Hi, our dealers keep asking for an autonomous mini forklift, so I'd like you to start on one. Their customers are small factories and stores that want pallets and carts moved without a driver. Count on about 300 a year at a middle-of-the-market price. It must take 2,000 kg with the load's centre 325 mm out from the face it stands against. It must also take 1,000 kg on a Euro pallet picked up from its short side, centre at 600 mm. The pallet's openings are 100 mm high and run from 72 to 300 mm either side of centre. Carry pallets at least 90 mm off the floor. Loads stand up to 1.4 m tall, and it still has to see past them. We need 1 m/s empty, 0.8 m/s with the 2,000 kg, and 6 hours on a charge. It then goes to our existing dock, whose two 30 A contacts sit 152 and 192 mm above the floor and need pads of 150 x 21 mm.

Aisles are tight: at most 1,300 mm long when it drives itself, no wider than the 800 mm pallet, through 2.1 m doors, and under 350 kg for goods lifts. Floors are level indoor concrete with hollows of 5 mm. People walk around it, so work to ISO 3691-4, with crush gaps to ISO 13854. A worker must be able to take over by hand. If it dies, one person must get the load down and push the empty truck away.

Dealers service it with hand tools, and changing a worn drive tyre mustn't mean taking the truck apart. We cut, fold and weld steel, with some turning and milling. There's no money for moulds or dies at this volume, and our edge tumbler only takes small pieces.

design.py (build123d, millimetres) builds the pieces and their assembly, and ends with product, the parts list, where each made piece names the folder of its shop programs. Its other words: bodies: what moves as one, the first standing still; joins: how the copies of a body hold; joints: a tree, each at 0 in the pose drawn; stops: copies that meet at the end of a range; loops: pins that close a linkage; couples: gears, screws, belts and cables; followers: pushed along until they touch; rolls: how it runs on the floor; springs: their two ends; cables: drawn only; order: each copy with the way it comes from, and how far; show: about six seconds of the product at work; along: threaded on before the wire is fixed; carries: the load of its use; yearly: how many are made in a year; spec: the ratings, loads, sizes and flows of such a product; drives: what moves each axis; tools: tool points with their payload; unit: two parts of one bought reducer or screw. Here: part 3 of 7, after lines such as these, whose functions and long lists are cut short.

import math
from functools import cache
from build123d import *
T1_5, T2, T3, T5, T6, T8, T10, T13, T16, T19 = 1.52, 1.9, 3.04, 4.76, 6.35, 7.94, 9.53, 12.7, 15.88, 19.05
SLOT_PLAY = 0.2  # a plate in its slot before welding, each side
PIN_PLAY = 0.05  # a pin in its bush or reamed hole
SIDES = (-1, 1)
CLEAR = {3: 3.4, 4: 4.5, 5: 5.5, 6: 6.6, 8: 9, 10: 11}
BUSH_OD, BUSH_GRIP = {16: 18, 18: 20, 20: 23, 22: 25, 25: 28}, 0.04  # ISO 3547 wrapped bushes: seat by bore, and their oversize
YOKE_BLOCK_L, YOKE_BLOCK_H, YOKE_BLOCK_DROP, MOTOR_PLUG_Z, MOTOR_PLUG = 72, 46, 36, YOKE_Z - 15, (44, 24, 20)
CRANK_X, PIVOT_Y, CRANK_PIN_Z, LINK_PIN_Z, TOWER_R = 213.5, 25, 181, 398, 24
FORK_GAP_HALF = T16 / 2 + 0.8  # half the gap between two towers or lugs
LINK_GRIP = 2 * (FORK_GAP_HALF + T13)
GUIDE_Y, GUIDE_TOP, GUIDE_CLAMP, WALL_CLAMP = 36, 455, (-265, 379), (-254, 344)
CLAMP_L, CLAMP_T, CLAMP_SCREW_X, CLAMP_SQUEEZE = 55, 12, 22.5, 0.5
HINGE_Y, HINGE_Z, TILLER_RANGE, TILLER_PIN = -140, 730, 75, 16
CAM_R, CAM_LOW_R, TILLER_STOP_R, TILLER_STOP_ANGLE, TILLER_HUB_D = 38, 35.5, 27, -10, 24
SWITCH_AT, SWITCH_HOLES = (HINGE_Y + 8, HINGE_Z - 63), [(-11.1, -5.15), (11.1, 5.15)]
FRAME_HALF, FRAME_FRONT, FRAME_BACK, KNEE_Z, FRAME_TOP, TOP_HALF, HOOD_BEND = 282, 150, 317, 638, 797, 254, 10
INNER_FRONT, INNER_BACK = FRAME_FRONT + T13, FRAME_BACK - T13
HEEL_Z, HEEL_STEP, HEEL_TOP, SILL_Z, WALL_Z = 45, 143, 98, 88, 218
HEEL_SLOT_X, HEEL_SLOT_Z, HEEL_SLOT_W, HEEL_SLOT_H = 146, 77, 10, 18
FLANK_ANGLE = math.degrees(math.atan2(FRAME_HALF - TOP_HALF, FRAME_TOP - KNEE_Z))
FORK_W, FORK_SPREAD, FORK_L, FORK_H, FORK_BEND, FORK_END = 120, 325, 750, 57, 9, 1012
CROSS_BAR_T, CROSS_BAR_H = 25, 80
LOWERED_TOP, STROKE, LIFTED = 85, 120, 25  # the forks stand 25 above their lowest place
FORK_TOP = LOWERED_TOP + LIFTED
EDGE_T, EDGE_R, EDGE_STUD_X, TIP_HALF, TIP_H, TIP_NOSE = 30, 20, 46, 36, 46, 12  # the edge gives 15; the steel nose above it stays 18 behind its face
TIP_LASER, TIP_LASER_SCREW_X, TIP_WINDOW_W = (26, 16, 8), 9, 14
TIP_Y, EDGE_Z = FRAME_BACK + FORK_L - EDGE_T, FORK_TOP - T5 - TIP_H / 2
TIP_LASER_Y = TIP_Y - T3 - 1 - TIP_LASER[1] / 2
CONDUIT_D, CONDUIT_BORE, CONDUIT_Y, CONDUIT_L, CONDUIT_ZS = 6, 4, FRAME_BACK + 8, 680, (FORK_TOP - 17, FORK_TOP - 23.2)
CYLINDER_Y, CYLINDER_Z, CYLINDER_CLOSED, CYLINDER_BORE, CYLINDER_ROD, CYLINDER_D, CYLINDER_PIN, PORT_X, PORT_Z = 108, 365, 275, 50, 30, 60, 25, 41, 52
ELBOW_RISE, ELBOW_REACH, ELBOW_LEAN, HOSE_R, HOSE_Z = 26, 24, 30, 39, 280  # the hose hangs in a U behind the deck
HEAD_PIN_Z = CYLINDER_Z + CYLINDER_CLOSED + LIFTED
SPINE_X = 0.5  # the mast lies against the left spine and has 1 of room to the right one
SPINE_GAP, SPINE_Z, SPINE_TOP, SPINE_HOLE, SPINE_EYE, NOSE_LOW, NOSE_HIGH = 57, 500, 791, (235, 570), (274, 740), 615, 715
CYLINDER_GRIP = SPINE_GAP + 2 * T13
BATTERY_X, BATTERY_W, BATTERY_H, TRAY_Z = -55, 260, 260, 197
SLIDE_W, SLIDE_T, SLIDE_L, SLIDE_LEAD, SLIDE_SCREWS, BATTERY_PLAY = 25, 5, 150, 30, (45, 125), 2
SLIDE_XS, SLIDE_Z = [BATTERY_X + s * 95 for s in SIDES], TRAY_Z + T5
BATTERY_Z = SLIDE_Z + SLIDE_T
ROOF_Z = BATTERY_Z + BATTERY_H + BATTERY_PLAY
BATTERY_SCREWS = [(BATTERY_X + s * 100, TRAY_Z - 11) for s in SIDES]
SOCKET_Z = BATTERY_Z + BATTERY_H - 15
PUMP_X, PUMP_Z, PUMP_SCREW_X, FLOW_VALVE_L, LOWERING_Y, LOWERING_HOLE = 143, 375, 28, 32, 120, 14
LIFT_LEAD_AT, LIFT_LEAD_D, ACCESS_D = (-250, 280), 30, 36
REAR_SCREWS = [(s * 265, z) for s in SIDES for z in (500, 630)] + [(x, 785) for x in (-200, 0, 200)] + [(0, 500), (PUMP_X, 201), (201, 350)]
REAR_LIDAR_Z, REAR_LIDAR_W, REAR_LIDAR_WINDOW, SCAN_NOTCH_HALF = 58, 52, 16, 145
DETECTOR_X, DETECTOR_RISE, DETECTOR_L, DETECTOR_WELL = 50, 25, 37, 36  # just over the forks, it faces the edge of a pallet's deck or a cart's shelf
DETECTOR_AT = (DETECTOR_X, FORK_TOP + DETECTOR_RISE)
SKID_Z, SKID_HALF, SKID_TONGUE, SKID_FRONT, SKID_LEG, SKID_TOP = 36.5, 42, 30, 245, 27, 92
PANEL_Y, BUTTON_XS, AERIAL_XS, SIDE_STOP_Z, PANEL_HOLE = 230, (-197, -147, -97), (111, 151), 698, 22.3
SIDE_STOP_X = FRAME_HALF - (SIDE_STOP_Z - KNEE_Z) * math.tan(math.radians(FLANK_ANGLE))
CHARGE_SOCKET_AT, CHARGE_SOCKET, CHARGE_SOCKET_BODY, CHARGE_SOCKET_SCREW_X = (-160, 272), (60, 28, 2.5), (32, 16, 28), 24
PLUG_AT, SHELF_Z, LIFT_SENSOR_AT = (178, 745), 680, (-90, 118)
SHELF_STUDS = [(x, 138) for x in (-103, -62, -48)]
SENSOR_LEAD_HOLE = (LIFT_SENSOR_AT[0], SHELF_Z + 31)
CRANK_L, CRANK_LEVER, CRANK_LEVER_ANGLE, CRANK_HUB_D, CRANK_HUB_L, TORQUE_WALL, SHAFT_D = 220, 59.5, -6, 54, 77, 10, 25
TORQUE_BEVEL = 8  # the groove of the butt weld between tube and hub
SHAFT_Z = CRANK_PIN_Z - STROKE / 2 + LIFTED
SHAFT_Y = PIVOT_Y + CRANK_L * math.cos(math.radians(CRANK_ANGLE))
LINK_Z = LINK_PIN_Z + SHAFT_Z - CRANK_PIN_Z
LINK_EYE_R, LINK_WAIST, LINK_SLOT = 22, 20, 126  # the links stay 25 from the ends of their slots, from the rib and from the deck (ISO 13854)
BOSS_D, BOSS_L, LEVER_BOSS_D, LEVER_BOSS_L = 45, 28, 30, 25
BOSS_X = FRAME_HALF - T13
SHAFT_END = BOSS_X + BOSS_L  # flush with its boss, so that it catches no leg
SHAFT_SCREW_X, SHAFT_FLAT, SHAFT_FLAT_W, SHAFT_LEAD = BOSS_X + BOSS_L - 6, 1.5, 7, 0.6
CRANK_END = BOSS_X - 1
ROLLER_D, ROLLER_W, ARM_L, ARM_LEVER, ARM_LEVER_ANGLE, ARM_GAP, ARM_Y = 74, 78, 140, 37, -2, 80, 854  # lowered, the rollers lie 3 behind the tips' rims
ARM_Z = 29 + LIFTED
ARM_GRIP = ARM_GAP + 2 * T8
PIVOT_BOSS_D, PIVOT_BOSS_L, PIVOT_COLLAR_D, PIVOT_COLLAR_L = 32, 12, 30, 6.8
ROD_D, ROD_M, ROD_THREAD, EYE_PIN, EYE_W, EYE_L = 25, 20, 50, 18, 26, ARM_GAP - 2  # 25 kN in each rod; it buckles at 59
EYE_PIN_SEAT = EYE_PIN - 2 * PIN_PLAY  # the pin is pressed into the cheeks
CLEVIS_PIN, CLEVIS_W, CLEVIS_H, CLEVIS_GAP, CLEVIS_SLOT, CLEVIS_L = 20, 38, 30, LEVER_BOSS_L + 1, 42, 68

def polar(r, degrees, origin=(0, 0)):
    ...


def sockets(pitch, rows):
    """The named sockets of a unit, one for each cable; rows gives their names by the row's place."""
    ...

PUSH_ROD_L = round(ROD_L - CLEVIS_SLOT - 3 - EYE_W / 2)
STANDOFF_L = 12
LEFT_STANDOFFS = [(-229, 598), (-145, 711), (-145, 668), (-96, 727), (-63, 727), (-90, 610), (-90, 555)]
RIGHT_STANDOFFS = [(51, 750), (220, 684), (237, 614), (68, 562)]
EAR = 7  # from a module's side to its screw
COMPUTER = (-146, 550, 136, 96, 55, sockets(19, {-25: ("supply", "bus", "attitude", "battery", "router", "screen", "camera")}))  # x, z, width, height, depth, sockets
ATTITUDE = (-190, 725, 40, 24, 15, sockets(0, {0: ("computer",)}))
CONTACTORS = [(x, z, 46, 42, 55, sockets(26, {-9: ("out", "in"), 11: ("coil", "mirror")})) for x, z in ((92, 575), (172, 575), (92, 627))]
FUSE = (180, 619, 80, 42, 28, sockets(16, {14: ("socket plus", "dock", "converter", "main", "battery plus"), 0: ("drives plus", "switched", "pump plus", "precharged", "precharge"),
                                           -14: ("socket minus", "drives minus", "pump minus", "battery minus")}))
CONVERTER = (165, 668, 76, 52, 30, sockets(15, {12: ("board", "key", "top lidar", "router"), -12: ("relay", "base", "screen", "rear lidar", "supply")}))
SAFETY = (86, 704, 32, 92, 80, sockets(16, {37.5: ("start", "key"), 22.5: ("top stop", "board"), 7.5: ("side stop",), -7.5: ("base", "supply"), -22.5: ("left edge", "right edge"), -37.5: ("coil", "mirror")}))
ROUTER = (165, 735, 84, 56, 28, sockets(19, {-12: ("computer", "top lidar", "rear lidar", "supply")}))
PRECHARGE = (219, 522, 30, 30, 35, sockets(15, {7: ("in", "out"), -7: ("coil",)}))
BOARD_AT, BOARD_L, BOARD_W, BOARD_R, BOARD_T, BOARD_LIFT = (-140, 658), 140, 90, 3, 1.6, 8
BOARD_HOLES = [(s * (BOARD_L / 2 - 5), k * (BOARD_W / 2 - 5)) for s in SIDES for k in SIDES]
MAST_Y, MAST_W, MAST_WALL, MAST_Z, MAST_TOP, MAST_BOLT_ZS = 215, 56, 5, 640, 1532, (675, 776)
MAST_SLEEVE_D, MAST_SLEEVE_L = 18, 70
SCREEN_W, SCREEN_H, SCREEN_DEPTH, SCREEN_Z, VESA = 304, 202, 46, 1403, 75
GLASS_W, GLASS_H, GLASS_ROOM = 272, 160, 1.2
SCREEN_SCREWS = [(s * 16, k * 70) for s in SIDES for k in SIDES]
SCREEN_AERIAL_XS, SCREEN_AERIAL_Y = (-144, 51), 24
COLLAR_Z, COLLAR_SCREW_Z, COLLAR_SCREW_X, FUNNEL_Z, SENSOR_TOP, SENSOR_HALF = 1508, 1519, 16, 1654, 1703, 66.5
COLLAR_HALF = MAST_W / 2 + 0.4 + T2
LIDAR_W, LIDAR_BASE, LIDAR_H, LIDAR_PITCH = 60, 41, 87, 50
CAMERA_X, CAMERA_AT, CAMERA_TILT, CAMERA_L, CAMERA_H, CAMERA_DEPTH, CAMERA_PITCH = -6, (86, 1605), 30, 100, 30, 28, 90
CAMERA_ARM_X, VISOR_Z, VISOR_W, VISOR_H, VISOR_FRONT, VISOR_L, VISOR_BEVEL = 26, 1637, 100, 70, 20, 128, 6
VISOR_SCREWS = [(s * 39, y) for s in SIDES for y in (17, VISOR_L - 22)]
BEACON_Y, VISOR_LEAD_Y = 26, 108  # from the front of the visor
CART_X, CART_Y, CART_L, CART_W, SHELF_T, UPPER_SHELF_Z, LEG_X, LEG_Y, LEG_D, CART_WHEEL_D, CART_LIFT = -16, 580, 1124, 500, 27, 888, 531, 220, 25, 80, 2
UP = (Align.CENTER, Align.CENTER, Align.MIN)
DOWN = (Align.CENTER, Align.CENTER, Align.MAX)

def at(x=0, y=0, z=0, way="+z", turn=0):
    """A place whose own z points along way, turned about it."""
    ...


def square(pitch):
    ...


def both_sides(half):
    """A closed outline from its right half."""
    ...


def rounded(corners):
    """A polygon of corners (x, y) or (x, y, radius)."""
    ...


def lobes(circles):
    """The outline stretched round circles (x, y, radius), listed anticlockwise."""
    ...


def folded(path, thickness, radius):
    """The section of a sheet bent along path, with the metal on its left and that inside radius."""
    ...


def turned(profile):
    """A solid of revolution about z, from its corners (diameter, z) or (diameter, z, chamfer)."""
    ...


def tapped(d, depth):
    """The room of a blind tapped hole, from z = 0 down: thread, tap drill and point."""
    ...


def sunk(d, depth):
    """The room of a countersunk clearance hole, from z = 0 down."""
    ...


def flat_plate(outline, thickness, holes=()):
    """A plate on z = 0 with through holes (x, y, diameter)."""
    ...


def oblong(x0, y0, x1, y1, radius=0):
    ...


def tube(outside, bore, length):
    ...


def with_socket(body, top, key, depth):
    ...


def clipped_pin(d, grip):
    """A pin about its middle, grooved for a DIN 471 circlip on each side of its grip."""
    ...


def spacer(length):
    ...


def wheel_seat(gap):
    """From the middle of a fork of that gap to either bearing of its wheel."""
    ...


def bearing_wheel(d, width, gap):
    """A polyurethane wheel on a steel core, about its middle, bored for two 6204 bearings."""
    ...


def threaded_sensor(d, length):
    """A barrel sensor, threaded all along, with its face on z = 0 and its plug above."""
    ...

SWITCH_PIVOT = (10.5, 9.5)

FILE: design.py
def make_roller_switch():
    """V3 size, about the middle of its body."""
    with BuildPart() as switch:
        add(flat_plate(oblong(-13.9, -8, 13.9, 8, 2), 10.3, [(x, y, 3) for x, y in SWITCH_HOLES]))
        with Locations((-6, -11, 2), (4, -11, 2)):
            Box(0.8, 7, 6.3, align=UP)  # tabs
        with Locations((*SWITCH_PIVOT, 0), (*SWITCH_PIVOT, 9.8)):
            Cylinder(2.2, 0.5, align=UP)  # cheeks of the lever's hinge
        with Locations(SWITCH_PIVOT):
            Cylinder(0.7, 10.3, align=UP)
    return switch.part


def make_switch_lever():
    roller = (HINGE_Y - SWITCH_AT[0], HINGE_Z - CAM_LOW_R - 2.6 - SWITCH_AT[1])
    with BuildPart() as lever:
        with BuildSketch(Plane.XY.offset(0.6)):
            add(lobes([(*SWITCH_PIVOT, 0.6), (*roller, 0.5)]))
            with Locations(roller):
                Circle(2.4)
            with Locations(SWITCH_PIVOT):
                Circle(1.45)
                Circle(0.72, mode=Mode.SUBTRACT)
        extrude(amount=9.1)
    return lever.part


# ---------------------------------------------------------------- fork frame and housing; the walls are drawn in x and z

HOUSING_TOP = [(FRAME_HALF, KNEE_Z), (TOP_HALF, FRAME_TOP, HOOD_BEND + T5)]
SPINE_XS = [SPINE_X + s * (SPINE_GAP + T13) / 2 for s in SIDES]
SOCKET_SCREWS = [(BATTERY_X + s * 30, SOCKET_Z) for s in SIDES]
REAR_LIDAR_SCREWS = [(s * 18, 14) for s in SIDES]
WALL_CLAMP_SCREWS = [(WALL_CLAMP[0] + s * CLAMP_SCREW_X, WALL_CLAMP[1]) for s in SIDES]
CHARGE_SOCKET_SCREWS = [(CHARGE_SOCKET_AT[0] + s * CHARGE_SOCKET_SCREW_X, CHARGE_SOCKET_AT[1]) for s in SIDES]
LOWERING_AT = (INNER_FRONT + LOWERING_Y, PUMP_Z)


def make_front_wall():
    holes = [(x, z, CLEAR[4]) for x, z in LEFT_STANDOFFS + RIGHT_STANDOFFS] + [(*LIFT_LEAD_AT, LIFT_LEAD_D)] + [(x, z, 4) for x, z in SOCKET_SCREWS + WALL_CLAMP_SCREWS]
    holes += [(PUMP_X + s * PUMP_SCREW_X, PUMP_Z, CLEAR[8]) for s in SIDES] + [(PUMP_X, PUMP_Z, 28), (*PLUG_AT, 22), (*SENSOR_LEAD_HOLE, 13)]
    with BuildPart() as wall:
        add(flat_plate(rounded(both_sides([(FRAME_HALF, WALL_Z, 2)] + HOUSING_TOP)), T13, holes))
        with BuildSketch():
            with Locations(*[(s * CRANK_X, LINK_Z) for s in SIDES]):
                Rectangle(2 * FORK_GAP_HALF, LINK_SLOT)
            with Locations(*[(x, (NOSE_LOW + NOSE_HIGH) / 2) for x in SPINE_XS]):
                Rectangle(T13 + 2 * SLOT_PLAY, NOSE_HIGH - NOSE_LOW + 2 * SLOT_PLAY)
        extrude(amount=T13, mode=Mode.SUBTRACT)
    return wall.part


def make_heel_plate():
    """It closes both forks, and dips where the cranks swing."""
    with BuildPart() as plate:
        with BuildSketch():
            add(rounded(both_sides([(HEEL_STEP, HEEL_Z + 3), (HEEL_STEP, HEEL_Z), (FRAME_HALF, HEEL_Z, 10), (FRAME_HALF, HEEL_TOP + 40, 2), (CRANK_X + 30, HEEL_TOP + 40, 5),
                                    (CRANK_X + 30, SILL_Z, 4), (CRANK_X - 25, SILL_Z), (CRANK_X - 30, HEEL_TOP)])))
            with Locations(*[(s * HEEL_SLOT_X, HEEL_SLOT_Z) for s in SIDES]):
                SlotOverall(HEEL_SLOT_H, HEEL_SLOT_W, rotation=90, mode=Mode.SUBTRACT)
        extrude(amount=T13)
    return plate.part


def make_rear_wall():
    inner = FORK_SPREAD / 2 - SLOT_PLAY
    holes = [(x, z, 4) for x, z in REAR_SCREWS] + [(x, z, 6) for x, z in BATTERY_SCREWS] + [(*DETECTOR_AT, DETECTOR_WELL)]
    bay = [(43, 490, 8), (252, 490, 8), (252, KNEE_Z, 8), (231, 774, 8), (43, 774, 8)]
    notch = [(SCAN_NOTCH_HALF, REAR_LIDAR_Z + 1, 3), (SCAN_NOTCH_HALF, FORK_TOP - FORK_H, 2)]  # it frees the rear lidar's whole window
    with BuildPart() as wall:
        add(flat_plate(rounded(both_sides(notch + [(inner, FORK_TOP - FORK_H, 3), (inner, FORK_TOP, FORK_BEND + T5), (FRAME_HALF, FORK_TOP, 2)] + HOUSING_TOP)), T13, holes))
        with BuildSketch():
            add(rounded([(-x, z, r) for x, z, r in bay]))
            add(rounded(bay[:1] + [(PUMP_X - 47, 490, 8), (PUMP_X - 47, 212, 8), (PUMP_X + 47, 212, 8), (PUMP_X + 47, 490, 8)] + bay[1:]))
            add(oblong(BATTERY_X - BATTERY_W / 2 - BATTERY_PLAY, SLIDE_Z, BATTERY_X + BATTERY_W / 2 + BATTERY_PLAY, ROOF_Z, 4))  # flush with tray and roof
        extrude(amount=T13, mode=Mode.SUBTRACT)
        with Locations(*[at(x, REAR_LIDAR_Z + z, 0, "-z") for x, z in REAR_LIDAR_SCREWS]):
            add(sunk(4, T13), mode=Mode.SUBTRACT)
    return wall.part


def make_lidar_skid():
    """A stirrup round the rear lidar: its tongue lies under the window, and its legs stand behind the scan and reach over it to the rear wall."""
    with BuildPart() as skid:
        extrude(Plane.XZ.offset(-INNER_BACK) * folded([(-SKID_HALF, SKID_TOP), (-SKID_HALF, SKID_Z), (SKID_HALF, SKID_Z), (SKID_HALF, SKID_TOP)], T5, 5), INNER_BACK - SKID_FRONT)
        for s in SIDES:
            extrude(Plane.YZ.offset(s * SKID_TONGUE) * oblong(SKID_FRONT + SKID_LEG, 0, FRAME_BACK, REAR_LIDAR_Z + 2), s * SKID_HALF, mode=Mode.SUBTRACT)
    return skid.part

def make_side_plate():
    """The link lugs are reamed, and their pin is fitted, through its upper hole. On the right a key reaches the lowering screw through the small one"""
    return flat_plate(oblong(INNER_FRONT, FORK_TOP, INNER_BACK, KNEE_Z - 1), T13, [(SHAFT_Y, SHAFT_Z, BOSS_D + 2 * SLOT_PLAY), (SHAFT_Y, LINK_Z, ACCESS_D), (*LOWERING_AT, LOWERING_HOLE)])


def make_shaft_boss():
    with BuildPart() as boss:
        add(turned([(SHAFT_D, 0, 0.5), (BOSS_D, 0, 0.5), (BOSS_D, BOSS_L, 1), (SHAFT_D, BOSS_L, 0.8)]))
        with Locations(at(0, 0, SHAFT_SCREW_X - BOSS_X, "+y")):
            Cylinder(3, BOSS_D, align=UP, mode=Mode.SUBTRACT)
    return boss.part


DETECTOR_SEAT = (DETECTOR_RISE - CROSS_BAR_H / 2, DETECTOR_X)


def make_cross_bar():
    """It carries the push rods' 26 kN from the side plates across the forks' windows into both flanges."""
    with BuildPart() as bar:
        Box(CROSS_BAR_T, CROSS_BAR_H, 2 * (BOSS_X - SLOT_PLAY))
        with Locations(at(CROSS_BAR_T / 2, *DETECTOR_SEAT, "+x")):
            Hole(9)  # M18 x 1 for the load detector
    return bar.part


def spine(mast_hole):
    """Its nose takes the cylinder's pin, and the mast stands between the two."""
    outline = rounded([(INNER_FRONT, SPINE_Z), (INNER_BACK, SPINE_Z), (INNER_BACK, SPINE_TOP), (INNER_FRONT, SPINE_TOP), (INNER_FRONT, NOSE_HIGH), (FRAME_FRONT - 5, NOSE_HIGH),
                       (CYLINDER_Y - 26, HEAD_PIN_Z + 26, 20), (CYLINDER_Y - 26, HEAD_PIN_Z - 20, 20), (FRAME_FRONT - 5, NOSE_LOW), (INNER_FRONT, NOSE_LOW)])
    return flat_plate(outline, T13, [(CYLINDER_Y, HEAD_PIN_Z, CYLINDER_PIN), (*SPINE_HOLE, 90), (*SPINE_EYE, 32)] + [(MAST_Y, z, mast_hole) for z in MAST_BOLT_ZS])


def make_left_spine():
    return spine(CLEAR[10])


def make_right_spine():
    return spine(MAST_SLEEVE_D + 2)


def make_link_lug():
    return flat_plate(lobes([(0, 0, TOWER_R), (INNER_FRONT - SHAFT_Y, 45, 0), (INNER_FRONT - SHAFT_Y, -45, 0)]), T13, [(0, 0, 20)])


def make_hood():
    with BuildPart() as hood:
        path = [(FRAME_HALF, KNEE_Z), (TOP_HALF, FRAME_TOP), (-TOP_HALF, FRAME_TOP), (-FRAME_HALF, KNEE_Z)]
        extrude(Plane.XZ.offset(-INNER_BACK) * folded(path, T5, HOOD_BEND), INNER_BACK - INNER_FRONT)
        with BuildSketch(Plane.XY.offset(FRAME_TOP)):
            with Locations((0, MAST_Y)):
                RectangleRounded(MAST_W + 1.6, MAST_W + 1.6, 6)
            with Locations(*[(x, PANEL_Y) for x in BUTTON_XS]):
                Circle(PANEL_HOLE / 2)
            with Locations(*[(x, PANEL_Y) for x in AERIAL_XS]):
                Circle(3.25)
            with Locations(CHARGE_SOCKET_AT):
                RectangleRounded(CHARGE_SOCKET_BODY[0] + 1, CHARGE_SOCKET_BODY[1] + 1, 3)
            with Locations(*CHARGE_SOCKET_SCREWS):
                Circle(2)
        extrude(amount=-T5, mode=Mode.SUBTRACT)
        with Locations(SIDE_STOP):
            Cylinder(PANEL_HOLE / 2, 10, mode=Mode.SUBTRACT)
    return hood.part


SIDE_STOP = Pos(SIDE_STOP_X, PANEL_Y, SIDE_STOP_Z) * Rot(0, 90 - FLANK_ANGLE, 0)


def make_battery_tray():
    half, length = BATTERY_W / 2 + 3 + T5, INNER_BACK - INNER_FRONT
    with BuildPart() as tray:
        extrude(Plane.XZ * folded([(-half, 45), (-half, 0), (half, 0), (half, 45)], T5, 5), length)
        with Locations(*[(x - BATTERY_X, T13 - y, T5) for x in SLIDE_XS for y in SLIDE_SCREWS]):
            Hole(2)
    return tray.part


def make_battery_slide():
    """It runs from its ramp on the sill toward -y. The heads of its screws lie 0.5 under its face."""
    with BuildPart() as slide:
        extrude(Plane.YZ * rounded([(0, 0), (-SLIDE_T / math.tan(math.radians(SLIDE_LEAD)), SLIDE_T), (-SLIDE_L, SLIDE_T), (-SLIDE_L, 0)]), SLIDE_W / 2, both=True)
        with Locations(*[(0, -y, SLIDE_T) for y in SLIDE_SCREWS]):
            CounterSinkHole(CLEAR[4] / 2, 2.24 * 4 / 2 + 0.5, counter_sink_angle=90)
    return slide.part


def make_battery_roof():
    """It guides the battery's top, and the cables lie on it."""
    half, notch = BATTERY_W / 2 + 3, INNER_FRONT + 30
    return flat_plate(rounded(both_sides([(22, notch, 6), (22, INNER_FRONT), (half, INNER_FRONT), (half, INNER_BACK)])), T3)


def make_sensor_shelf():
    x, y = LIFT_SENSOR_AT
    return flat_plate(rounded([(x - 20, y - 17, 5), (SPINE_XS[0] - T13 / 2 - 1, y - 17, 5), (SPINE_XS[0] - T13 / 2 - 1, FRAME_FRONT), (x - 20, FRAME_FRONT)]), T5,
                      [(x, y, 18.5)] + [(*stud, 5) for stud in SHELF_STUDS])


def make_rear_cover():
    outline = rounded([(-275, 480, 6), (PUMP_X - 56, 480, 4), (PUMP_X - 56, 192, 6), (PUMP_X + 68, 192, 6), (PUMP_X + 68, 480, 4), (275, 480, 6), (275, KNEE_Z, 6), (248, 793, 10), (-248, 793, 10), (-275, KNEE_Z, 6)])
    with BuildPart() as cover:
        add(flat_plate(outline, T1_5, [(x, z, CLEAR[4]) for x, z in REAR_SCREWS]))
        with BuildSketch():
            with Locations(*[(s * 140, z) for s in SIDES for z in (535, 730)]):
                with GridLocations(14, 0, 10, 1):
                    SlotOverall(45, 4, rotation=90)  # vents
        extrude(amount=T1_5, mode=Mode.SUBTRACT)
    return cover.part


# ---------------------------------------------------------------- forks and lift linkage

def make_fork():
    """About its centre line, with its top on z = 0."""
    half, pivot = FORK_W / 2, ARM_Z - FORK_TOP
    with BuildPart() as fork:
        extrude(Plane.XZ.offset(-FORK_END) * folded([(half, pivot - 17), (half, 0), (-half, 0), (-half, pivot - 17)], T5, FORK_BEND), FORK_END - INNER_FRONT)
        with BuildSketch(Plane.YZ):  # the flanges drop to a lug at the roller arm's pivot
            add(rounded([(INNER_FRONT, 1), (INNER_FRONT, -FORK_H), (ARM_Y - 50, -FORK_H, 20), (ARM_Y - 15, pivot - 17, 15), (ARM_Y + 15, pivot - 17, 15), (ARM_Y + 50, -FORK_H, 20), (FORK_END, -FORK_H), (FORK_END, 1)]))
            with Locations((ARM_Y, pivot)):
                Circle(10, mode=Mode.SUBTRACT)
        extrude(amount=FORK_W, both=True, mode=Mode.INTERSECT)
        extrude(oblong(-32, INNER_FRONT - 20, 32, INNER_BACK + 4, 8), -T5, mode=Mode.SUBTRACT)  # the crank dips through here
        extrude(oblong(-32, ARM_Y + 55, 32, ARM_Y + 145, 15), -T5, mode=Mode.SUBTRACT)  # window over the roller
    return fork.part


def make_fork_conduit():
    """It takes one of the tip's leads past the roller arm, tacked to the outer flange."""
    return tube(CONDUIT_D, CONDUIT_BORE, CONDUIT_L)


def make_pivot_collar():
    """It thickens the flange at the arm's pivot, and keeps the arm off the conduits."""
    return tube(PIVOT_COLLAR_D, 20, PIVOT_COLLAR_L)


TIP_LASER_SCREWS = [(s * TIP_LASER_SCREW_X, TIP_LASER_Y - 2) for s in SIDES]


def make_tip_rim():
    """It backs the safety edge over the fork's whole width; the laser looks through its notch."""
    half = FORK_W / 2
    with BuildPart() as rim:
        extrude(Plane.XY.offset(-T5) * folded([(half, FORK_END), (half, TIP_Y), (-half, TIP_Y), (-half, FORK_END)], T3, 4), -TIP_H)
        with Locations((0, TIP_Y, -T5)):
            Box(TIP_WINDOW_W, 4 * T3, 2 * TIP_LASER[2], mode=Mode.SUBTRACT)
        with Locations(*[at(s * EDGE_STUD_X, TIP_Y, EDGE_Z - FORK_TOP, "+y") for s in SIDES]):
            Hole(CLEAR[6] / 2, T3)
    return rim.part


def make_tip_plate():
    return flat_plate(rounded(both_sides([(FORK_W / 2, FORK_END), (FORK_W / 2, TIP_Y - 3, 7), (TIP_HALF, TIP_Y + TIP_NOSE, 7)])), T5, [(x, y, 3) for x, y in TIP_LASER_SCREWS])


def make_tip_laser():
    """A flat sensor that hangs under the tip plate, above the roller."""
    width, length, height = TIP_LASER
    with BuildPart() as laser:
        add(flat_plate(oblong(-width / 2, -length / 2, width / 2, length / 2, 1.5), height, [(x, y - TIP_LASER_Y, CLEAR[3]) for x, y in TIP_LASER_SCREWS]))
        with Locations((0, length / 2, height / 2)):
            Box(TIP_WINDOW_W - 4, 1, height - 3, mode=Mode.SUBTRACT)  # lens
    return laser.part


def make_safety_edge():
    """A rubber contact bumper over the fork's whole end, on two M6 studs; the outer one is hollow, for its lead."""
    with BuildPart() as edge:
        extrude(Plane.XZ * rounded(both_sides([(FORK_W / 2, 0), (FORK_W / 2, EDGE_T, EDGE_R)])), TIP_H / 2 - 0.5, both=True)
        with Locations((0, TIP_H / 2, 0)):
            Box(TIP_WINDOW_W, 2 * TIP_LASER[2], EDGE_T, align=UP, mode=Mode.SUBTRACT)
        with Locations(*[(s * EDGE_STUD_X, 0) for s in SIDES]):
            Cylinder(3, 10, align=DOWN)
    return edge.part


def make_bell_crank():
    lever = polar(CRANK_LEVER, CRANK_LEVER_ANGLE - 90)
    with BuildPart() as crank:
        with BuildSketch():
            add(lobes([(-CRANK_L, 0, 22), (0, 0, 31)]))
            add(lobes([(*lever, 22), (0, 0, 35)]))
        extrude(amount=T16)
        for (x, y), d in (((0, 0), CRANK_HUB_D + 2 * SLOT_PLAY), ((-CRANK_L, 0), BUSH_OD[20]), (lever, LEVER_BOSS_D + 2 * SLOT_PLAY)):
            with Locations((x, y)):
                Hole(d / 2)
    return crank.part


def make_lever_boss():
    """Its bush bears 52 N/mm2 at the rated load."""
    return tube(LEVER_BOSS_D, BUSH_OD[CLEVIS_PIN], LEVER_BOSS_L)


def make_crank_hub():
    """Its spigot centres the tube and backs the weld, which goes through the whole wall."""
    spigot = CRANK_HUB_D - 2 * TORQUE_WALL - 0.3
    return turned([(26, -8), (spigot, -8, 1), (spigot, 0), (CRANK_HUB_D, 0, TORQUE_BEVEL), (CRANK_HUB_D, CRANK_HUB_L, 1), (BUSH_OD[SHAFT_D], CRANK_HUB_L, 0.5), (BUSH_OD[SHAFT_D], CRANK_HUB_L - 25), (26, CRANK_HUB_L - 25)])


def make_torque_tube():
    return tube(CRANK_HUB_D, CRANK_HUB_D - 2 * TORQUE_WALL, 2 * (CRANK_END - CRANK_HUB_L))


def make_cross_shaft():
    with BuildPart() as shaft:
        add(turned([(0, -SHAFT_END), (SHAFT_D - PIN_PLAY, -SHAFT_END, SHAFT_LEAD), (SHAFT_D - PIN_PLAY, BOSS_X + BOSS_L, SHAFT_LEAD), (0, BOSS_X + BOSS_L)]))
        with Locations(*[(0, SHAFT_D / 2, s * SHAFT_SCREW_X) for s in SIDES]):
            Box(SHAFT_D, 2 * SHAFT_FLAT, SHAFT_FLAT_W, mode=Mode.SUBTRACT)  # the set screws stand in these flats
    return shaft.part


def make_upper_link():
    """Its waist bears 20 N/mm2 at the rated load."""
    with BuildPart() as link:
        with BuildSketch() as outline:
            Rectangle(CRANK_L, LINK_WAIST, align=(Align.MAX, Align.CENTER))
            with Locations((0, 0), (-CRANK_L, 0)):
                Circle(LINK_EYE_R)
            fillet([v for v in outline.vertices() if math.isclose(abs(v.Y), LINK_WAIST / 2)], LINK_WAIST)
        extrude(amount=T16)
        with Locations((0, 0), (-CRANK_L, 0)):
            Hole(BUSH_OD[20] / 2)
    return link.part


def make_link_pin():
    return clipped_pin(20, LINK_GRIP)


def make_cylinder_pin():
    return clipped_pin(CYLINDER_PIN, CYLINDER_GRIP)


def make_clevis_pin():
    return clipped_pin(CLEVIS_PIN, CLEVIS_W)


def make_arm_pivot():
    return clipped_pin(20, FORK_W)


def make_roller_axle():
    return clipped_pin(20, ARM_GRIP)


def make_eye_pin():
    return turned([(0, -ARM_GRIP / 2), (EYE_PIN - PIN_PLAY, -ARM_GRIP / 2, 0.6), (EYE_PIN - PIN_PLAY, ARM_GRIP / 2, 0.6), (0, ARM_GRIP / 2)])


def make_clevis():
    """About its pin, with the rod toward +x."""
    with BuildPart() as clevis:
        with Locations((-CLEVIS_H / 2, 0, 0)):
            Box(CLEVIS_L + CLEVIS_H / 2, CLEVIS_H, CLEVIS_W, align=(Align.MIN, Align.CENTER, Align.CENTER))
        with BuildSketch(Plane.XZ):
            RectangleRounded(2 * CLEVIS_SLOT, CLEVIS_GAP, 5)
        extrude(amount=CLEVIS_H, both=True, mode=Mode.SUBTRACT)
        Hole(CLEVIS_PIN / 2)
        with Locations(at(CLEVIS_L, 0, 0, "+x")):
            add(tapped(ROD_M, CLEVIS_L - CLEVIS_SLOT + 5), mode=Mode.SUBTRACT)
    return clevis.part


def make_push_rod():
    return turned([(0, 0), (ROD_D, 0), (ROD_D, PUSH_ROD_L - ROD_THREAD), (ROD_M, PUSH_ROD_L - ROD_THREAD), (ROD_M, PUSH_ROD_L, 1), (0, PUSH_ROD_L)])


def make_rod_eye():
    """It has a bush at each end; the inner one bears 47 N/mm2 at the rated load."""
    with BuildPart() as eye:
        Box(EYE_W, EYE_W, EYE_L)
        Hole(BUSH_OD[EYE_PIN] / 2)
    return eye.part


def make_arm_cheek():
    ear = polar(ARM_LEVER, 90 - ARM_LEVER_ANGLE)
    return flat_plate(lobes([(0, 0, 17), (ARM_L, 0, 17), (*ear, 12.5)]), T8, [(0, 0, BUSH_OD[20]), (ARM_L, 0, 20), (*ear, EYE_PIN_SEAT)])


def make_pivot_boss():
    """With its cheek it seats a bush of 20, which bears 40 N/mm2 at the rated load."""
    return tube(PIVOT_BOSS_D, BUSH_OD[20], PIVOT_BOSS_L)


def make_arm_web():
    return flat_plate(oblong(45, -ARM_GAP / 2, ARM_L - ROLLER_D / 2 - 8, ARM_GAP / 2), T10)


def make_load_roller():
    return bearing_wheel(ROLLER_D, ROLLER_W, ARM_GAP)


def make_roller_spacer():
    return spacer(2 * wheel_seat(ARM_GAP))


def cylinder_eye(way):
    with BuildPart() as eye:
        Cylinder(21, SPINE_GAP - 3, rotation=(0, 90, 0))
        with Locations((0, 0, way * 22)):
            Cylinder(CYLINDER_ROD / 2, 18)
        Cylinder(CYLINDER_PIN / 2 + 0.02, SPINE_GAP, rotation=(0, 90, 0), mode=Mode.SUBTRACT)
    return eye.part


CYLINDER_FLOOR, PISTON_L = 42, 24
PISTON_NOSE_D, PISTON_NOSE_L = 20, 14  # lowered, the piston stands on its nose, so the port stays open under it and its seal never crosses the port
GLAND_Z = CYLINDER_FLOOR + PISTON_NOSE_L + PISTON_L + STROKE
BREATHER_D, BREATHER_Z = 3, GLAND_Z - 1


def make_cylinder_barrel():
    top = CYLINDER_CLOSED - 40
    with BuildPart() as barrel:
        add(turned([(0, 30), (CYLINDER_D, 30, 2), (CYLINDER_D, top - 12), (CYLINDER_D - 2, top - 12), (CYLINDER_D - 2, top, 2), (CYLINDER_ROD + 0.1, top), (CYLINDER_ROD + 0.1, GLAND_Z),
                    (CYLINDER_BORE, GLAND_Z), (CYLINDER_BORE, CYLINDER_FLOOR), (0, CYLINDER_FLOOR)]))
        add(cylinder_eye(1))
        with Locations(at(CYLINDER_BORE / 2 + 1, 0, PORT_Z, "+x")):
            Cylinder(11, 15, align=UP)
            with Locations((0, 0, 15)):
                CounterBoreHole(3, 6.6, 12, 18)  # G1/4 port
        with Locations(at(0, CYLINDER_BORE / 2 - 1, BREATHER_Z, "+y")):
            Cylinder(BREATHER_D / 2, CYLINDER_D / 2, align=UP, mode=Mode.SUBTRACT)  # the room over the piston breathes here, through a sintered filter
    return barrel.part


def make_cylinder_rod():
    """About the pin of its eye."""
    tip = CYLINDER_FLOOR - CYLINDER_CLOSED
    low = tip + PISTON_NOSE_L
    seal = [(CYLINDER_BORE - 0.1, low + 8), (CYLINDER_BORE - 2, low + 8), (CYLINDER_BORE - 2, low + 14), (CYLINDER_BORE - 0.1, low + 14)]
    with BuildPart() as rod:
        add(turned([(0, tip), (PISTON_NOSE_D, tip, 1), (PISTON_NOSE_D, low), (CYLINDER_BORE - 0.1, low, 1), *seal,
                    (CYLINDER_BORE - 0.1, low + PISTON_L), (CYLINDER_ROD, low + PISTON_L), (CYLINDER_ROD, -25), (0, -25)]))
        add(cylinder_eye(-1))
    return rod.part


def make_hose_elbow():
    """G1/4 stud toward -z; the hose leaves toward +y."""
    with BuildPart() as elbow:
        add(turned([(0, -10), (13.2, -10, 0.6), (13.2, 0), (19, 0), (19, 6), (15, 6), (15, 36, 2), (0, 36)]))
        with Locations(at(0, 0, ELBOW_RISE, "+y")):
            Cylinder(6.5, ELBOW_REACH, align=UP)
            Cylinder(2.5, ELBOW_REACH, align=UP, mode=Mode.SUBTRACT)
        with Locations((0, 0, -10)):
            Cylinder(3, 40, align=UP, mode=Mode.SUBTRACT)
    return elbow.part


def make_flow_valve():
    """G1/4 stud toward -z and G1/4 port above. Its hexagon reaches out through the front wall, where a spanner takes it and the elbow."""
    with BuildPart() as valve:
        with BuildSketch():
            RegularPolygon(9.5, 6, major_radius=False)
        extrude(amount=FLOW_VALVE_L)
        Cylinder(6.6, 10, align=DOWN)
        with Locations((0, 0, FLOW_VALVE_L)):
            CounterBoreHole(3, 6.6, 12)
    return valve.part


def make_power_pack():
    """About its pressure port, on the manifold's face: tank below, motor above, valves behind."""
    with BuildPart() as pack:
        Box(84, 96, 50, align=(Align.CENTER, Align.MIN, Align.CENTER))
        with Locations((0, 50, 0)):
            add(turned([(0, -155), (84, -155, 8), (84, -34), (87, -34), (87, -25), (0, -25)]))
            add(turned([(0, 25), (84, 25), (84, 35), (80, 35), (80, 128), (82, 128), (82, 145, 5), (0, 145)]))
        with Locations(at(-18, 96, 0, "+y")):
            add(turned([(0, 0), (20, 0), (20, 4), (36, 4, 1), (36, 38, 1), (14, 38), (14, 44), (0, 44)]))
        extrude(oblong(8, 96, 42, LOWERING_Y + 8), 13, both=True)
        with Locations(at(24, LOWERING_Y + 8, 0, "+y")):
            Cylinder(9, 12, align=UP)  # relief valve
        with Locations(at(42, LOWERING_Y, 0, "+x")):
            add(with_socket(turned([(0, 0), (10, 0), (10, 4, 0.5), (0, 4)]), 4, 5, 3.5))  # this needle screw lowers a dead truck by hand
        with Locations(*[(s * 16, 70, 145) for s in SIDES]):
            Cylinder(4, 10, align=UP)  # motor terminals
        with Locations(at(0, 0, 0, "-y")):
            CounterBoreHole(3, 6.6, 12, 30)
        with Locations(*[at(s * PUMP_SCREW_X, 0, 0, "-y") for s in SIDES]):
            Hole(4, 17)
    return pack.part


# ---------------------------------------------------------------- electrics

def module_screws(x, z, width, *_):
    return [(x + s * (width / 2 + EAR), z) for s in SIDES]


LEFT_SCREWS = [p for m in (COMPUTER, ATTITUDE) for p in module_screws(*m)]
RIGHT_SCREWS = [p for m in (*CONTACTORS, FUSE, CONVERTER, SAFETY, ROUTER, PRECHARGE) for p in module_screws(*m)]
BOARD_POSTS = [(BOARD_AT[0] + x, BOARD_AT[1] + z) for x, z in BOARD_HOLES]


def make_logic_plate():
    outline = rounded([(-241, 497, 5), (-52, 497, 5), (-52, 742, 5), (-228, 742, 5), (-241, 650, 5)])
    return flat_plate(outline, T5, [(x, z, 7.1) for x, z in LEFT_STANDOFFS] + [(x, z, 4) for x, z in LEFT_SCREWS] + [(x, z, 3) for x, z in BOARD_POSTS] + [(*SENSOR_LEAD_HOLE, 12)])


def make_power_plate():
    outline = rounded([(55, 545, 5), (190, 545, 4), (190, 500, 5), (247, 500, 5), (247, 645, 5), (228, 764, 5), (43, 764, 5), (43, 738, 5), (57, 738, 4), (57, 692, 2), (63, 692, 2), (63, 658, 2), (55, 658, 2)])
    return flat_plate(outline, T5, [(x, z, 7.1) for x, z in RIGHT_STANDOFFS] + [(x, z, 4) for x, z in RIGHT_SCREWS])


def make_standoff():
    return tube(7.1, 4, STANDOFF_L)


def make_board_post():
    with BuildPart() as post:
        with BuildSketch():
            RegularPolygon(2.75, 6, major_radius=False)
        extrude(amount=BOARD_LIFT)
        Cylinder(1.5, 5, align=DOWN)
        with Locations((0, 0, BOARD_LIFT)):
            Hole(1.5, 6)
    return post.part


def make_control_board():
    return flat_plate(oblong(-BOARD_L / 2, -BOARD_W / 2, BOARD_L / 2, BOARD_W / 2, BOARD_R), BOARD_T, [(x, y, 3.2) for x, y in BOARD_HOLES])


def module(width, height, depth, ways, fins=0, screw=4):
    """A cased unit on z = 0 with two ears, keyed sockets on its face, and cooling grooves."""
    with BuildPart() as unit:
        add(flat_plate(oblong(-width / 2 - EAR - 5, -min(height / 2, 15), width / 2 + EAR + 5, min(height / 2, 15), 3), 2, [(s * (width / 2 + EAR), 0, CLEAR[screw]) for s in SIDES]))
        extrude(oblong(-width / 2, -height / 2, width / 2, height / 2, 2), depth)
        with Locations(*[(x, y, depth) for x, y in ways.values()]):
            Box(13, 11, 6, align=UP)
        with Locations(*[(x, y + 5.5, depth + 2) for x, y in ways.values()]):
            Box(4, 2, 4, align=UP)
        for k in range(fins):
            with Locations(*[(0, s * height / 2, 10 + k * 7) for s in SIDES]):
                Box(width - 8, 8, 3.5, mode=Mode.SUBTRACT)
    return unit.part


def make_computer():
    return module(*COMPUTER[2:], fins=6)


def make_attitude_sensor():
    return module(*ATTITUDE[2:])


def make_contactor():
    return module(*CONTACTORS[0][2:])


def make_fuse_holder():
    """Three busbars: the battery's plus behind the main fuse, the switched plus, and minus."""
    return module(*FUSE[2:])


def make_converter():
    return module(*CONVERTER[2:], fins=3)


def make_precharge_unit():
    return module(*PRECHARGE[2:])


def make_motor_plug():
    return module(*MOTOR_PLUG, sockets(20, {0: ("phases", "signals")}))


def make_safety_relay():
    return module(*SAFETY[2:])


def make_router():
    return module(*ROUTER[2:])


def make_motor_drive(unit):
    return module(*unit[2:], fins=11, screw=5)


def make_terminal_block(unit):
    return module(*unit[2:], screw=5)


def make_charge_socket():
    """It lies flat on the hood under a rubber cap, and leads straight to the battery's busbars."""
    (length, width, flange), (body_l, body_w, depth) = CHARGE_SOCKET, CHARGE_SOCKET_BODY
    with BuildPart() as inlet:
        extrude(oblong(-length / 2, -width / 2, length / 2, width / 2, 6), flange)
        with Locations(*[(s * CHARGE_SOCKET_SCREW_X, 0, flange) for s in SIDES]):
            add(sunk(4, flange), mode=Mode.SUBTRACT)
        extrude(oblong(-body_l / 2, -body_w / 2, body_l / 2, body_w / 2, 3), -depth)
        extrude(oblong(-body_l / 2 - 2, -body_w / 2 - 3, body_l / 2 + 2, body_w / 2 + 3, 4), flange + 1)  # cap
    return inlet.part


def make_battery():
    """About the middle of its flange's inner face; it slides in toward -z."""
    with BuildPart() as battery:
        extrude(oblong(-BATTERY_W / 2, -BATTERY_H / 2, BATTERY_W / 2, BATTERY_H / 2, 6), INNER_FRONT + 3 - FRAME_BACK)
        chamfer(battery.edges().group_by(Axis.Z)[0], 4)  # lead-in
        add(flat_plate(oblong(-BATTERY_W / 2 - 8, -BATTERY_H / 2 - 32, BATTERY_W / 2 + 8, BATTERY_H / 2 + 8, 6), 2, [(x - BATTERY_X, z - BATTERY_Z - BATTERY_H / 2, CLEAR[6]) for x, z in BATTERY_SCREWS]))
        extrude(Plane.XY.offset(2) * oblong(-60, -90, 60, -55, 12), -28, mode=Mode.SUBTRACT)  # the grip lies low, so that a pull does not tip it
        with Locations((0, BATTERY_H / 2, INNER_FRONT - FRAME_BACK)):
            Box(80, 62, 26, align=UP, mode=Mode.SUBTRACT)  # its contacts meet the socket here
    return battery.part


def make_battery_socket():
    with BuildPart() as socket:
        add(flat_plate(oblong(-37, -12, 37, 12, 3), 4, [(x - BATTERY_X, 0, CLEAR[4]) for x, _ in SOCKET_SCREWS]))
        extrude(oblong(-22, -14, 22, 14, 3), 26)
    return socket.part


def make_thumb_screw():
    with BuildPart() as screw:
        add(turned([(0, -10), (6, -10, 0.6), (6, 0), (20, 0, 0.6), (20, 5, 0.6), (0, 5)]))
        with PolarLocations(10.4, 16):
            Cylinder(1, 5, align=UP, mode=Mode.SUBTRACT)
    return screw.part


def make_rear_lidar():
    """Its back lies on z = 0, against the inside of the rear wall. It scans 9 under the wall's notch and 3 under the forks' flanges."""
    half = REAR_LIDAR_W / 2
    with BuildPart() as lidar:
        extrude(oblong(-half, 0, half, 28, 3), REAR_LIDAR_W)
        with Locations(at(0, 0, half, "-y")):
            Cone(22, 19, REAR_LIDAR_WINDOW, align=UP)
        with Locations(*[at(x, y, 0, "-z") for x, y in REAR_LIDAR_SCREWS]):
            Hole(2, 10)
    return lidar.part


def make_load_detector():
    """Its face lies flush with the rear wall, in a well that takes a socket for its lock nut. It ends inside the cross bar, short of the torque tube."""
    return turned([(0, 0), (18, 0, 0.5), (18, DETECTOR_L, 0.5), (0, DETECTOR_L)])


def make_lift_sensor():
    with BuildPart() as sensor:
        add(threaded_sensor(18, 58))
        add(turned([(0, 0), (28, 0, 0.5), (28, 4, 0.5), (0, 4)]))  # the flange round its lens
    return sensor.part


def make_grommet(hole, panel):
    return turned([(hole - 4, -panel - 2), (hole + 2, -panel - 2, 0.8), (hole + 2, -panel), (hole, -panel), (hole, 0), (hole + 4, 0), (hole + 4, 2, 0.8), (hole - 4, 2)])


def make_hole_plug(hole):
    return turned([(0, -8), (hole + 0.7, -8, 0.8), (hole + 0.7, 0), (hole + 5, 0), (hole + 5, 1.6, 1), (0, 1.6)])


def panel_switch(front):
    """A 22 mm switch: threaded barrel behind the panel at z = 0, and the given front."""
    with BuildPart() as switch:
        add(turned([(0, -30), (19, -30), (19, -16), (22, -16, 0.5), (22, 0), *front]))
        with Locations(*[(x, y, -30) for x, y in square(9)]):
            Box(2.8, 0.8, 7, align=DOWN)  # tabs
    return switch.part


def make_switch_body():
    with BuildPart() as body:
        add(panel_switch([(25, 0), (25, 6), (23, 7), (23, 18), (24, 18), (24, 25, 1.5), (12.1, 25), (12.1, 22), (0, 22)]))
        with Locations((0, 0, 20)):
            Box(16, 12.1, 2.1, align=UP, mode=Mode.SUBTRACT)
    return body.part


def switch_stem():
    """What the front of a switch reaches into its body."""
    with BuildPart() as stem:
        Cylinder(6, 5, align=DOWN)
        with Locations((0, 0, -5)):
            Box(15.9, 12, 2, align=UP)
    return stem.part


def make_key_head():
    with BuildPart() as key:
        Cylinder(10, 9, align=UP)
        add(switch_stem())
        with BuildSketch(Plane.YZ):
            add(rounded([(-4, 8), (4, 8), (11, 16, 3), (11, 28, 6), (-11, 28, 6), (-11, 16, 3)]))
        extrude(amount=0.8, both=True)
    return key.part


def make_blue_cap():
    with BuildPart() as cap:
        add(turned([(0, 0), (18, 0), (18, 17, 1), (0, 17)]))
        add(switch_stem())
    return cap.part


def make_top_stop():
    return panel_switch([(25, 0), (25, 14), (28, 15), (29, 31), (32, 33), (32, 36, 1), (0, 36)])


def make_side_stop():
    with BuildPart() as stop:
        add(panel_switch([(28, 0), (28, 24), (0, 24)]))
        with BuildSketch(Plane.XZ) as head:
            with BuildLine():
                Polyline((0, 42), (0, 24), (14, 24), (26.5, 29), (26.5, 38))
                TangentArc((0, 42), (26.5, 38), tangent=(1, 0))
            make_face()
            fillet(head.vertices().sort_by_distance((26.5, 38, 0))[0], 7)
        revolve(axis=Axis.Z)
    return stop.part


def make_beacon():
    return panel_switch([(28, 0), (28, 3), (25, 3), (23, 9, 2), (0, 9)])


def make_aerial(foot, d, height):
    """A whip on an M6 bulkhead stud."""
    return turned([(0, -9), (6, -9, 0.5), (6, 0), (foot, 0), (foot, 2), (d, 3), (d, 0.7 * height), (max(d - 3, 1.5) if height < 100 else d - 1, height), (0, height)])


def make_long_aerial():
    height = 197
    with BuildPart() as aerial:
        add(make_aerial(9, 8, height))
        split(bisect_by=Plane((0, 0, height - 3.2), z_dir=(-math.sin(math.radians(40)), 0, math.cos(math.radians(40)))), keep=Keep.BOTTOM)  # slanted tip
    return aerial.part


# ---------------------------------------------------------------- mast, screen and sensor head

def make_mast():
    with BuildPart() as mast:
        with BuildSketch():
            RectangleRounded(MAST_W, MAST_W, 6)
            RectangleRounded(MAST_W - 2 * MAST_WALL, MAST_W - 2 * MAST_WALL, 6 - MAST_WALL, mode=Mode.SUBTRACT)
        extrude(amount=MAST_TOP - MAST_Z)
        with Locations(*[at(0, 0, z - MAST_Z, "+x") for z in MAST_BOLT_ZS]):
            Cylinder(CLEAR[10] / 2, MAST_W, align=DOWN, mode=Mode.SUBTRACT)
            Cylinder(MAST_SLEEVE_D / 2 + 0.5, MAST_W, align=UP, mode=Mode.SUBTRACT)
        with Locations(*[at(s * COLLAR_SCREW_X, 0, COLLAR_SCREW_Z - MAST_Z, "-y") for s in SIDES]):
            Cylinder(2.5, 2 * MAST_W, mode=Mode.SUBTRACT)
        with BuildSketch(Plane.XZ):
            with Locations((0, SCREEN_Z - MAST_Z)):
                Circle(11)  # for the screen's cables
                with Locations(*SCREEN_SCREWS):
                    Circle(2.5)
        extrude(amount=MAST_W, mode=Mode.SUBTRACT)
    return mast.part

def make_mast_sleeve():
    """It reaches through the right spine and the mast, so that the bolt clamps the mast's left wall to the left spine."""
    return tube(MAST_SLEEVE_D, CLEAR[10], MAST_SLEEVE_L)


def make_screen_case():
    """A tray with its back on z = 0; top and bottom run the full width, and the sides fold up between them."""
    half, high = SCREEN_W / 2, SCREEN_H / 2
    with BuildPart() as case:
        extrude(Plane.YZ * folded([(-high, SCREEN_DEPTH), (-high, 0), (high, 0), (high, SCREEN_DEPTH)], T1_5, T1_5), half, both=True)
        with Locations(*[(s * half, 0, 0) for s in SIDES]):
            Box(4 * T1_5 + 4, SCREEN_H - 4 * T1_5 - 1, 3 * T1_5, mode=Mode.SUBTRACT)  # corner reliefs
        extrude(Plane.XZ * folded([(-half, SCREEN_DEPTH), (-half, 0), (half, 0), (half, SCREEN_DEPTH)], T1_5, T1_5), high - 2 * T1_5 - 2.5, both=True)
        with BuildSketch():
            Circle(13)
            with Locations(*SCREEN_SCREWS):
                Circle(CLEAR[5] / 2)
            with Locations(*square(VESA)):
                Circle(CLEAR[4] / 2)  # VESA 75
        extrude(amount=T1_5, mode=Mode.SUBTRACT)
        with Locations(*[at(x, high, SCREEN_AERIAL_Y, "+y") for x in SCREEN_AERIAL_XS]):
            Hole(3.25, T1_5)
    return case.part


def make_display_body():
    with BuildPart() as display:
        with Locations(*square(VESA)):
            Cylinder(6, 16, align=UP)
        extrude(Plane.XY.offset(16) * oblong(-122, -78, 122, 78, 4), SCREEN_DEPTH - T1_5 - 20)
        extrude(Plane.XY.offset(SCREEN_DEPTH - T1_5 - 4) * oblong(-SCREEN_W / 2 + 2, -SCREEN_H / 2 + 2, SCREEN_W / 2 - 2, SCREEN_H / 2 - 2, 1), 4)
        extrude(Plane.XY.offset(SCREEN_DEPTH - T1_5) * oblong(-GLASS_W / 2 - GLASS_ROOM, -GLASS_H / 2 - GLASS_ROOM, GLASS_W / 2 + GLASS_ROOM, GLASS_H / 2 + GLASS_ROOM), -1, mode=Mode.SUBTRACT)
        with Locations(*[at(x, y, 0, "-z") for x, y in square(VESA)]):
            Hole(2, 9)
    return display.part


def make_display_glass():
    """Bedded in the display's bezel on foam tape."""
    return flat_plate(oblong(-GLASS_W / 2, -GLASS_H / 2, GLASS_W / 2, GLASS_H / 2), 1)


FUNNEL_SLOPE = math.degrees(math.atan2(SENSOR_HALF - COLLAR_HALF, FUNNEL_Z - MAST_TOP - 1))
HEAD_HOLE = Pos(0, -(COLLAR_HALF + SENSOR_HALF) / 2, (MAST_TOP + 1 + FUNNEL_Z) / 2) * Rot(90 + FUNNEL_SLOPE, 0, 0)


def funnel_panel(inset, screws):
    """One face of the sensor head, toward -y of the mast's axis; inset narrows it to fit between two others."""
    levels = [(COLLAR_HALF, COLLAR_Z), (COLLAR_HALF, MAST_TOP + 1), (SENSOR_HALF, FUNNEL_Z), (SENSOR_HALF, SENSOR_TOP - T5)]
    with BuildPart() as panel:
        extrude(Plane.YZ * folded([(-u, z) for u, z in reversed(levels)], T2, T2), SENSOR_HALF, both=True)
        with BuildSketch(Plane.XZ):
            add(rounded(both_sides([(u - inset, z) for u, z in levels])))
            if screws:
                with Locations(*[(s * COLLAR_SCREW_X, COLLAR_SCREW_Z) for s in SIDES]):
                    Circle(CLEAR[5] / 2, mode=Mode.SUBTRACT)
        extrude(amount=SENSOR_HALF + 1, mode=Mode.INTERSECT)
        if screws:  # way for the camera's cable
            with Locations(HEAD_HOLE):
                Cylinder(7, 10, mode=Mode.SUBTRACT)
    return panel.part


def make_head_face():
    return funnel_panel(0, True)


def make_head_side():
    return funnel_panel(T2 + 0.25, False)


LIDAR_LEAD_Y = -LIDAR_W / 2 - 8


def make_head_top():
    return flat_plate(oblong(-SENSOR_HALF, -SENSOR_HALF, SENSOR_HALF, SENSOR_HALF, 1), T5, [(x, y, 3) for x, y in square(LIDAR_PITCH)] + [(0, LIDAR_LEAD_Y, 12)])


def make_lidar_base():
    with BuildPart() as base:
        extrude(oblong(-LIDAR_W / 2, -LIDAR_W / 2, LIDAR_W / 2, LIDAR_W / 2, 5), LIDAR_BASE)
        with Locations(*[(x, y, LIDAR_BASE) for x, y in square(LIDAR_PITCH)]):
            CounterBoreHole(CLEAR[3] / 2, 3, LIDAR_BASE - 10)
    return base.part


def make_lidar_window():
    height = LIDAR_H - LIDAR_BASE
    return turned([(0, 0), (60, 0), (48, 4), (36, height - 7), (56, height - 6), (46, height), (0, height)])


def make_lidar_plug():
    with BuildPart() as plug:
        extrude(Plane.XZ * rounded(both_sides([(17, 0), (14, 19, 2)])), 16)
    return plug.part


CAMERA_SEAT = at(CAMERA_X, *CAMERA_AT, "-y") * Rot(CAMERA_TILT, 0, 0)


def make_camera_arm():
    face = lambda z: MAST_Y - COLLAR_HALF - (z - MAST_TOP - 1) * (SENSOR_HALF - COLLAR_HALF) / (FUNNEL_Z - MAST_TOP - 1)
    back = polar(T3, CAMERA_TILT, CAMERA_AT)
    low, high, top = polar(22, CAMERA_TILT - 90, back), polar(20, CAMERA_TILT + 90, back), VISOR_Z - T3
    return flat_plate(rounded([(face(MAST_TOP + 4), MAST_TOP + 4), (face(top), top), (high[0], top), high, low, (face(MAST_TOP + 4) - 10, MAST_TOP + 4, 3)]), T3)


def make_camera_seat():
    return flat_plate(oblong(-CAMERA_L / 2, -CAMERA_H / 2, CAMERA_L / 2, CAMERA_H / 2, 3), T3, [(s * CAMERA_PITCH / 2, 0, 3) for s in SIDES] + [(0, 0, 12)])


def make_camera():
    with BuildPart() as camera:
        extrude(oblong(-CAMERA_L / 2, -CAMERA_H / 2, CAMERA_L / 2, CAMERA_H / 2, 4), CAMERA_DEPTH)
        extrude(Plane.XY.offset(CAMERA_DEPTH) * oblong(-39, -10, 39, 10, 4), -1, mode=Mode.SUBTRACT)
        with Locations(*[(x, 0, CAMERA_DEPTH - 1) for x in (-28, -CAMERA_X, 28)]):
            Hole(5, 2)  # lenses
        with Locations(*[(s * CAMERA_PITCH / 2, 0, CAMERA_DEPTH) for s in SIDES]):
            CounterBoreHole(CLEAR[3] / 2, 3, 7)
    return camera.part


def make_visor_floor():
    return flat_plate(oblong(VISOR_BEVEL - VISOR_W / 2, VISOR_BEVEL, VISOR_W / 2 - VISOR_BEVEL, VISOR_L - VISOR_BEVEL, 6), T3,
                      [(x, y, 4) for x, y in VISOR_SCREWS] + [(0, BEACON_Y, PANEL_HOLE), (-CAMERA_X, VISOR_LEAD_Y, 12)])


def make_visor():
    """The hood over the camera; its bevelled rim lies on z = 0."""
    half, wall, lip = VISOR_W / 2, 2.5, 1.5
    with BuildPart() as room:
        extrude(Pos(Z=lip) * oblong(wall - half, wall, half - wall, VISOR_L - wall, 12 - wall), VISOR_H - 6 - lip)
        chamfer(room.edges().group_by(Axis.Z)[0], VISOR_BEVEL)
        extrude(room.faces().sort_by(Axis.Z)[0], lip)  # the mouth
        with Locations(*[(x + math.copysign(5, x), y, 0) for x, y in VISOR_SCREWS]):
            Box(19, 9, VISOR_H, align=UP, mode=Mode.SUBTRACT)  # bosses
    with BuildPart() as visor:
        extrude(oblong(-half, 0, half, VISOR_L, 12), VISOR_H)
        chamfer(visor.edges().group_by(Axis.Z)[-1], 6)
        chamfer(visor.edges().group_by(Axis.Z)[0], VISOR_BEVEL)
        add(room.part, mode=Mode.SUBTRACT)
        with Locations(*[at(x, y, 0, "-z") for x, y in VISOR_SCREWS]):
            Hole(1.4, 14)
    return visor.part


# ---------------------------------------------------------------- the load, about the cart's middle

def make_cart_shelf():
    with BuildPart() as shelf:
        extrude(oblong(-CART_L / 2, -CART_W / 2, CART_L / 2, CART_W / 2, 25), SHELF_T)
        fillet(shelf.edges().filter_by(Plane.XY), 8)
        with Locations(*[(s * LEG_X, k * LEG_Y) for s in SIDES for k in SIDES]):
            Hole(LEG_D / 2)
    return shelf.part
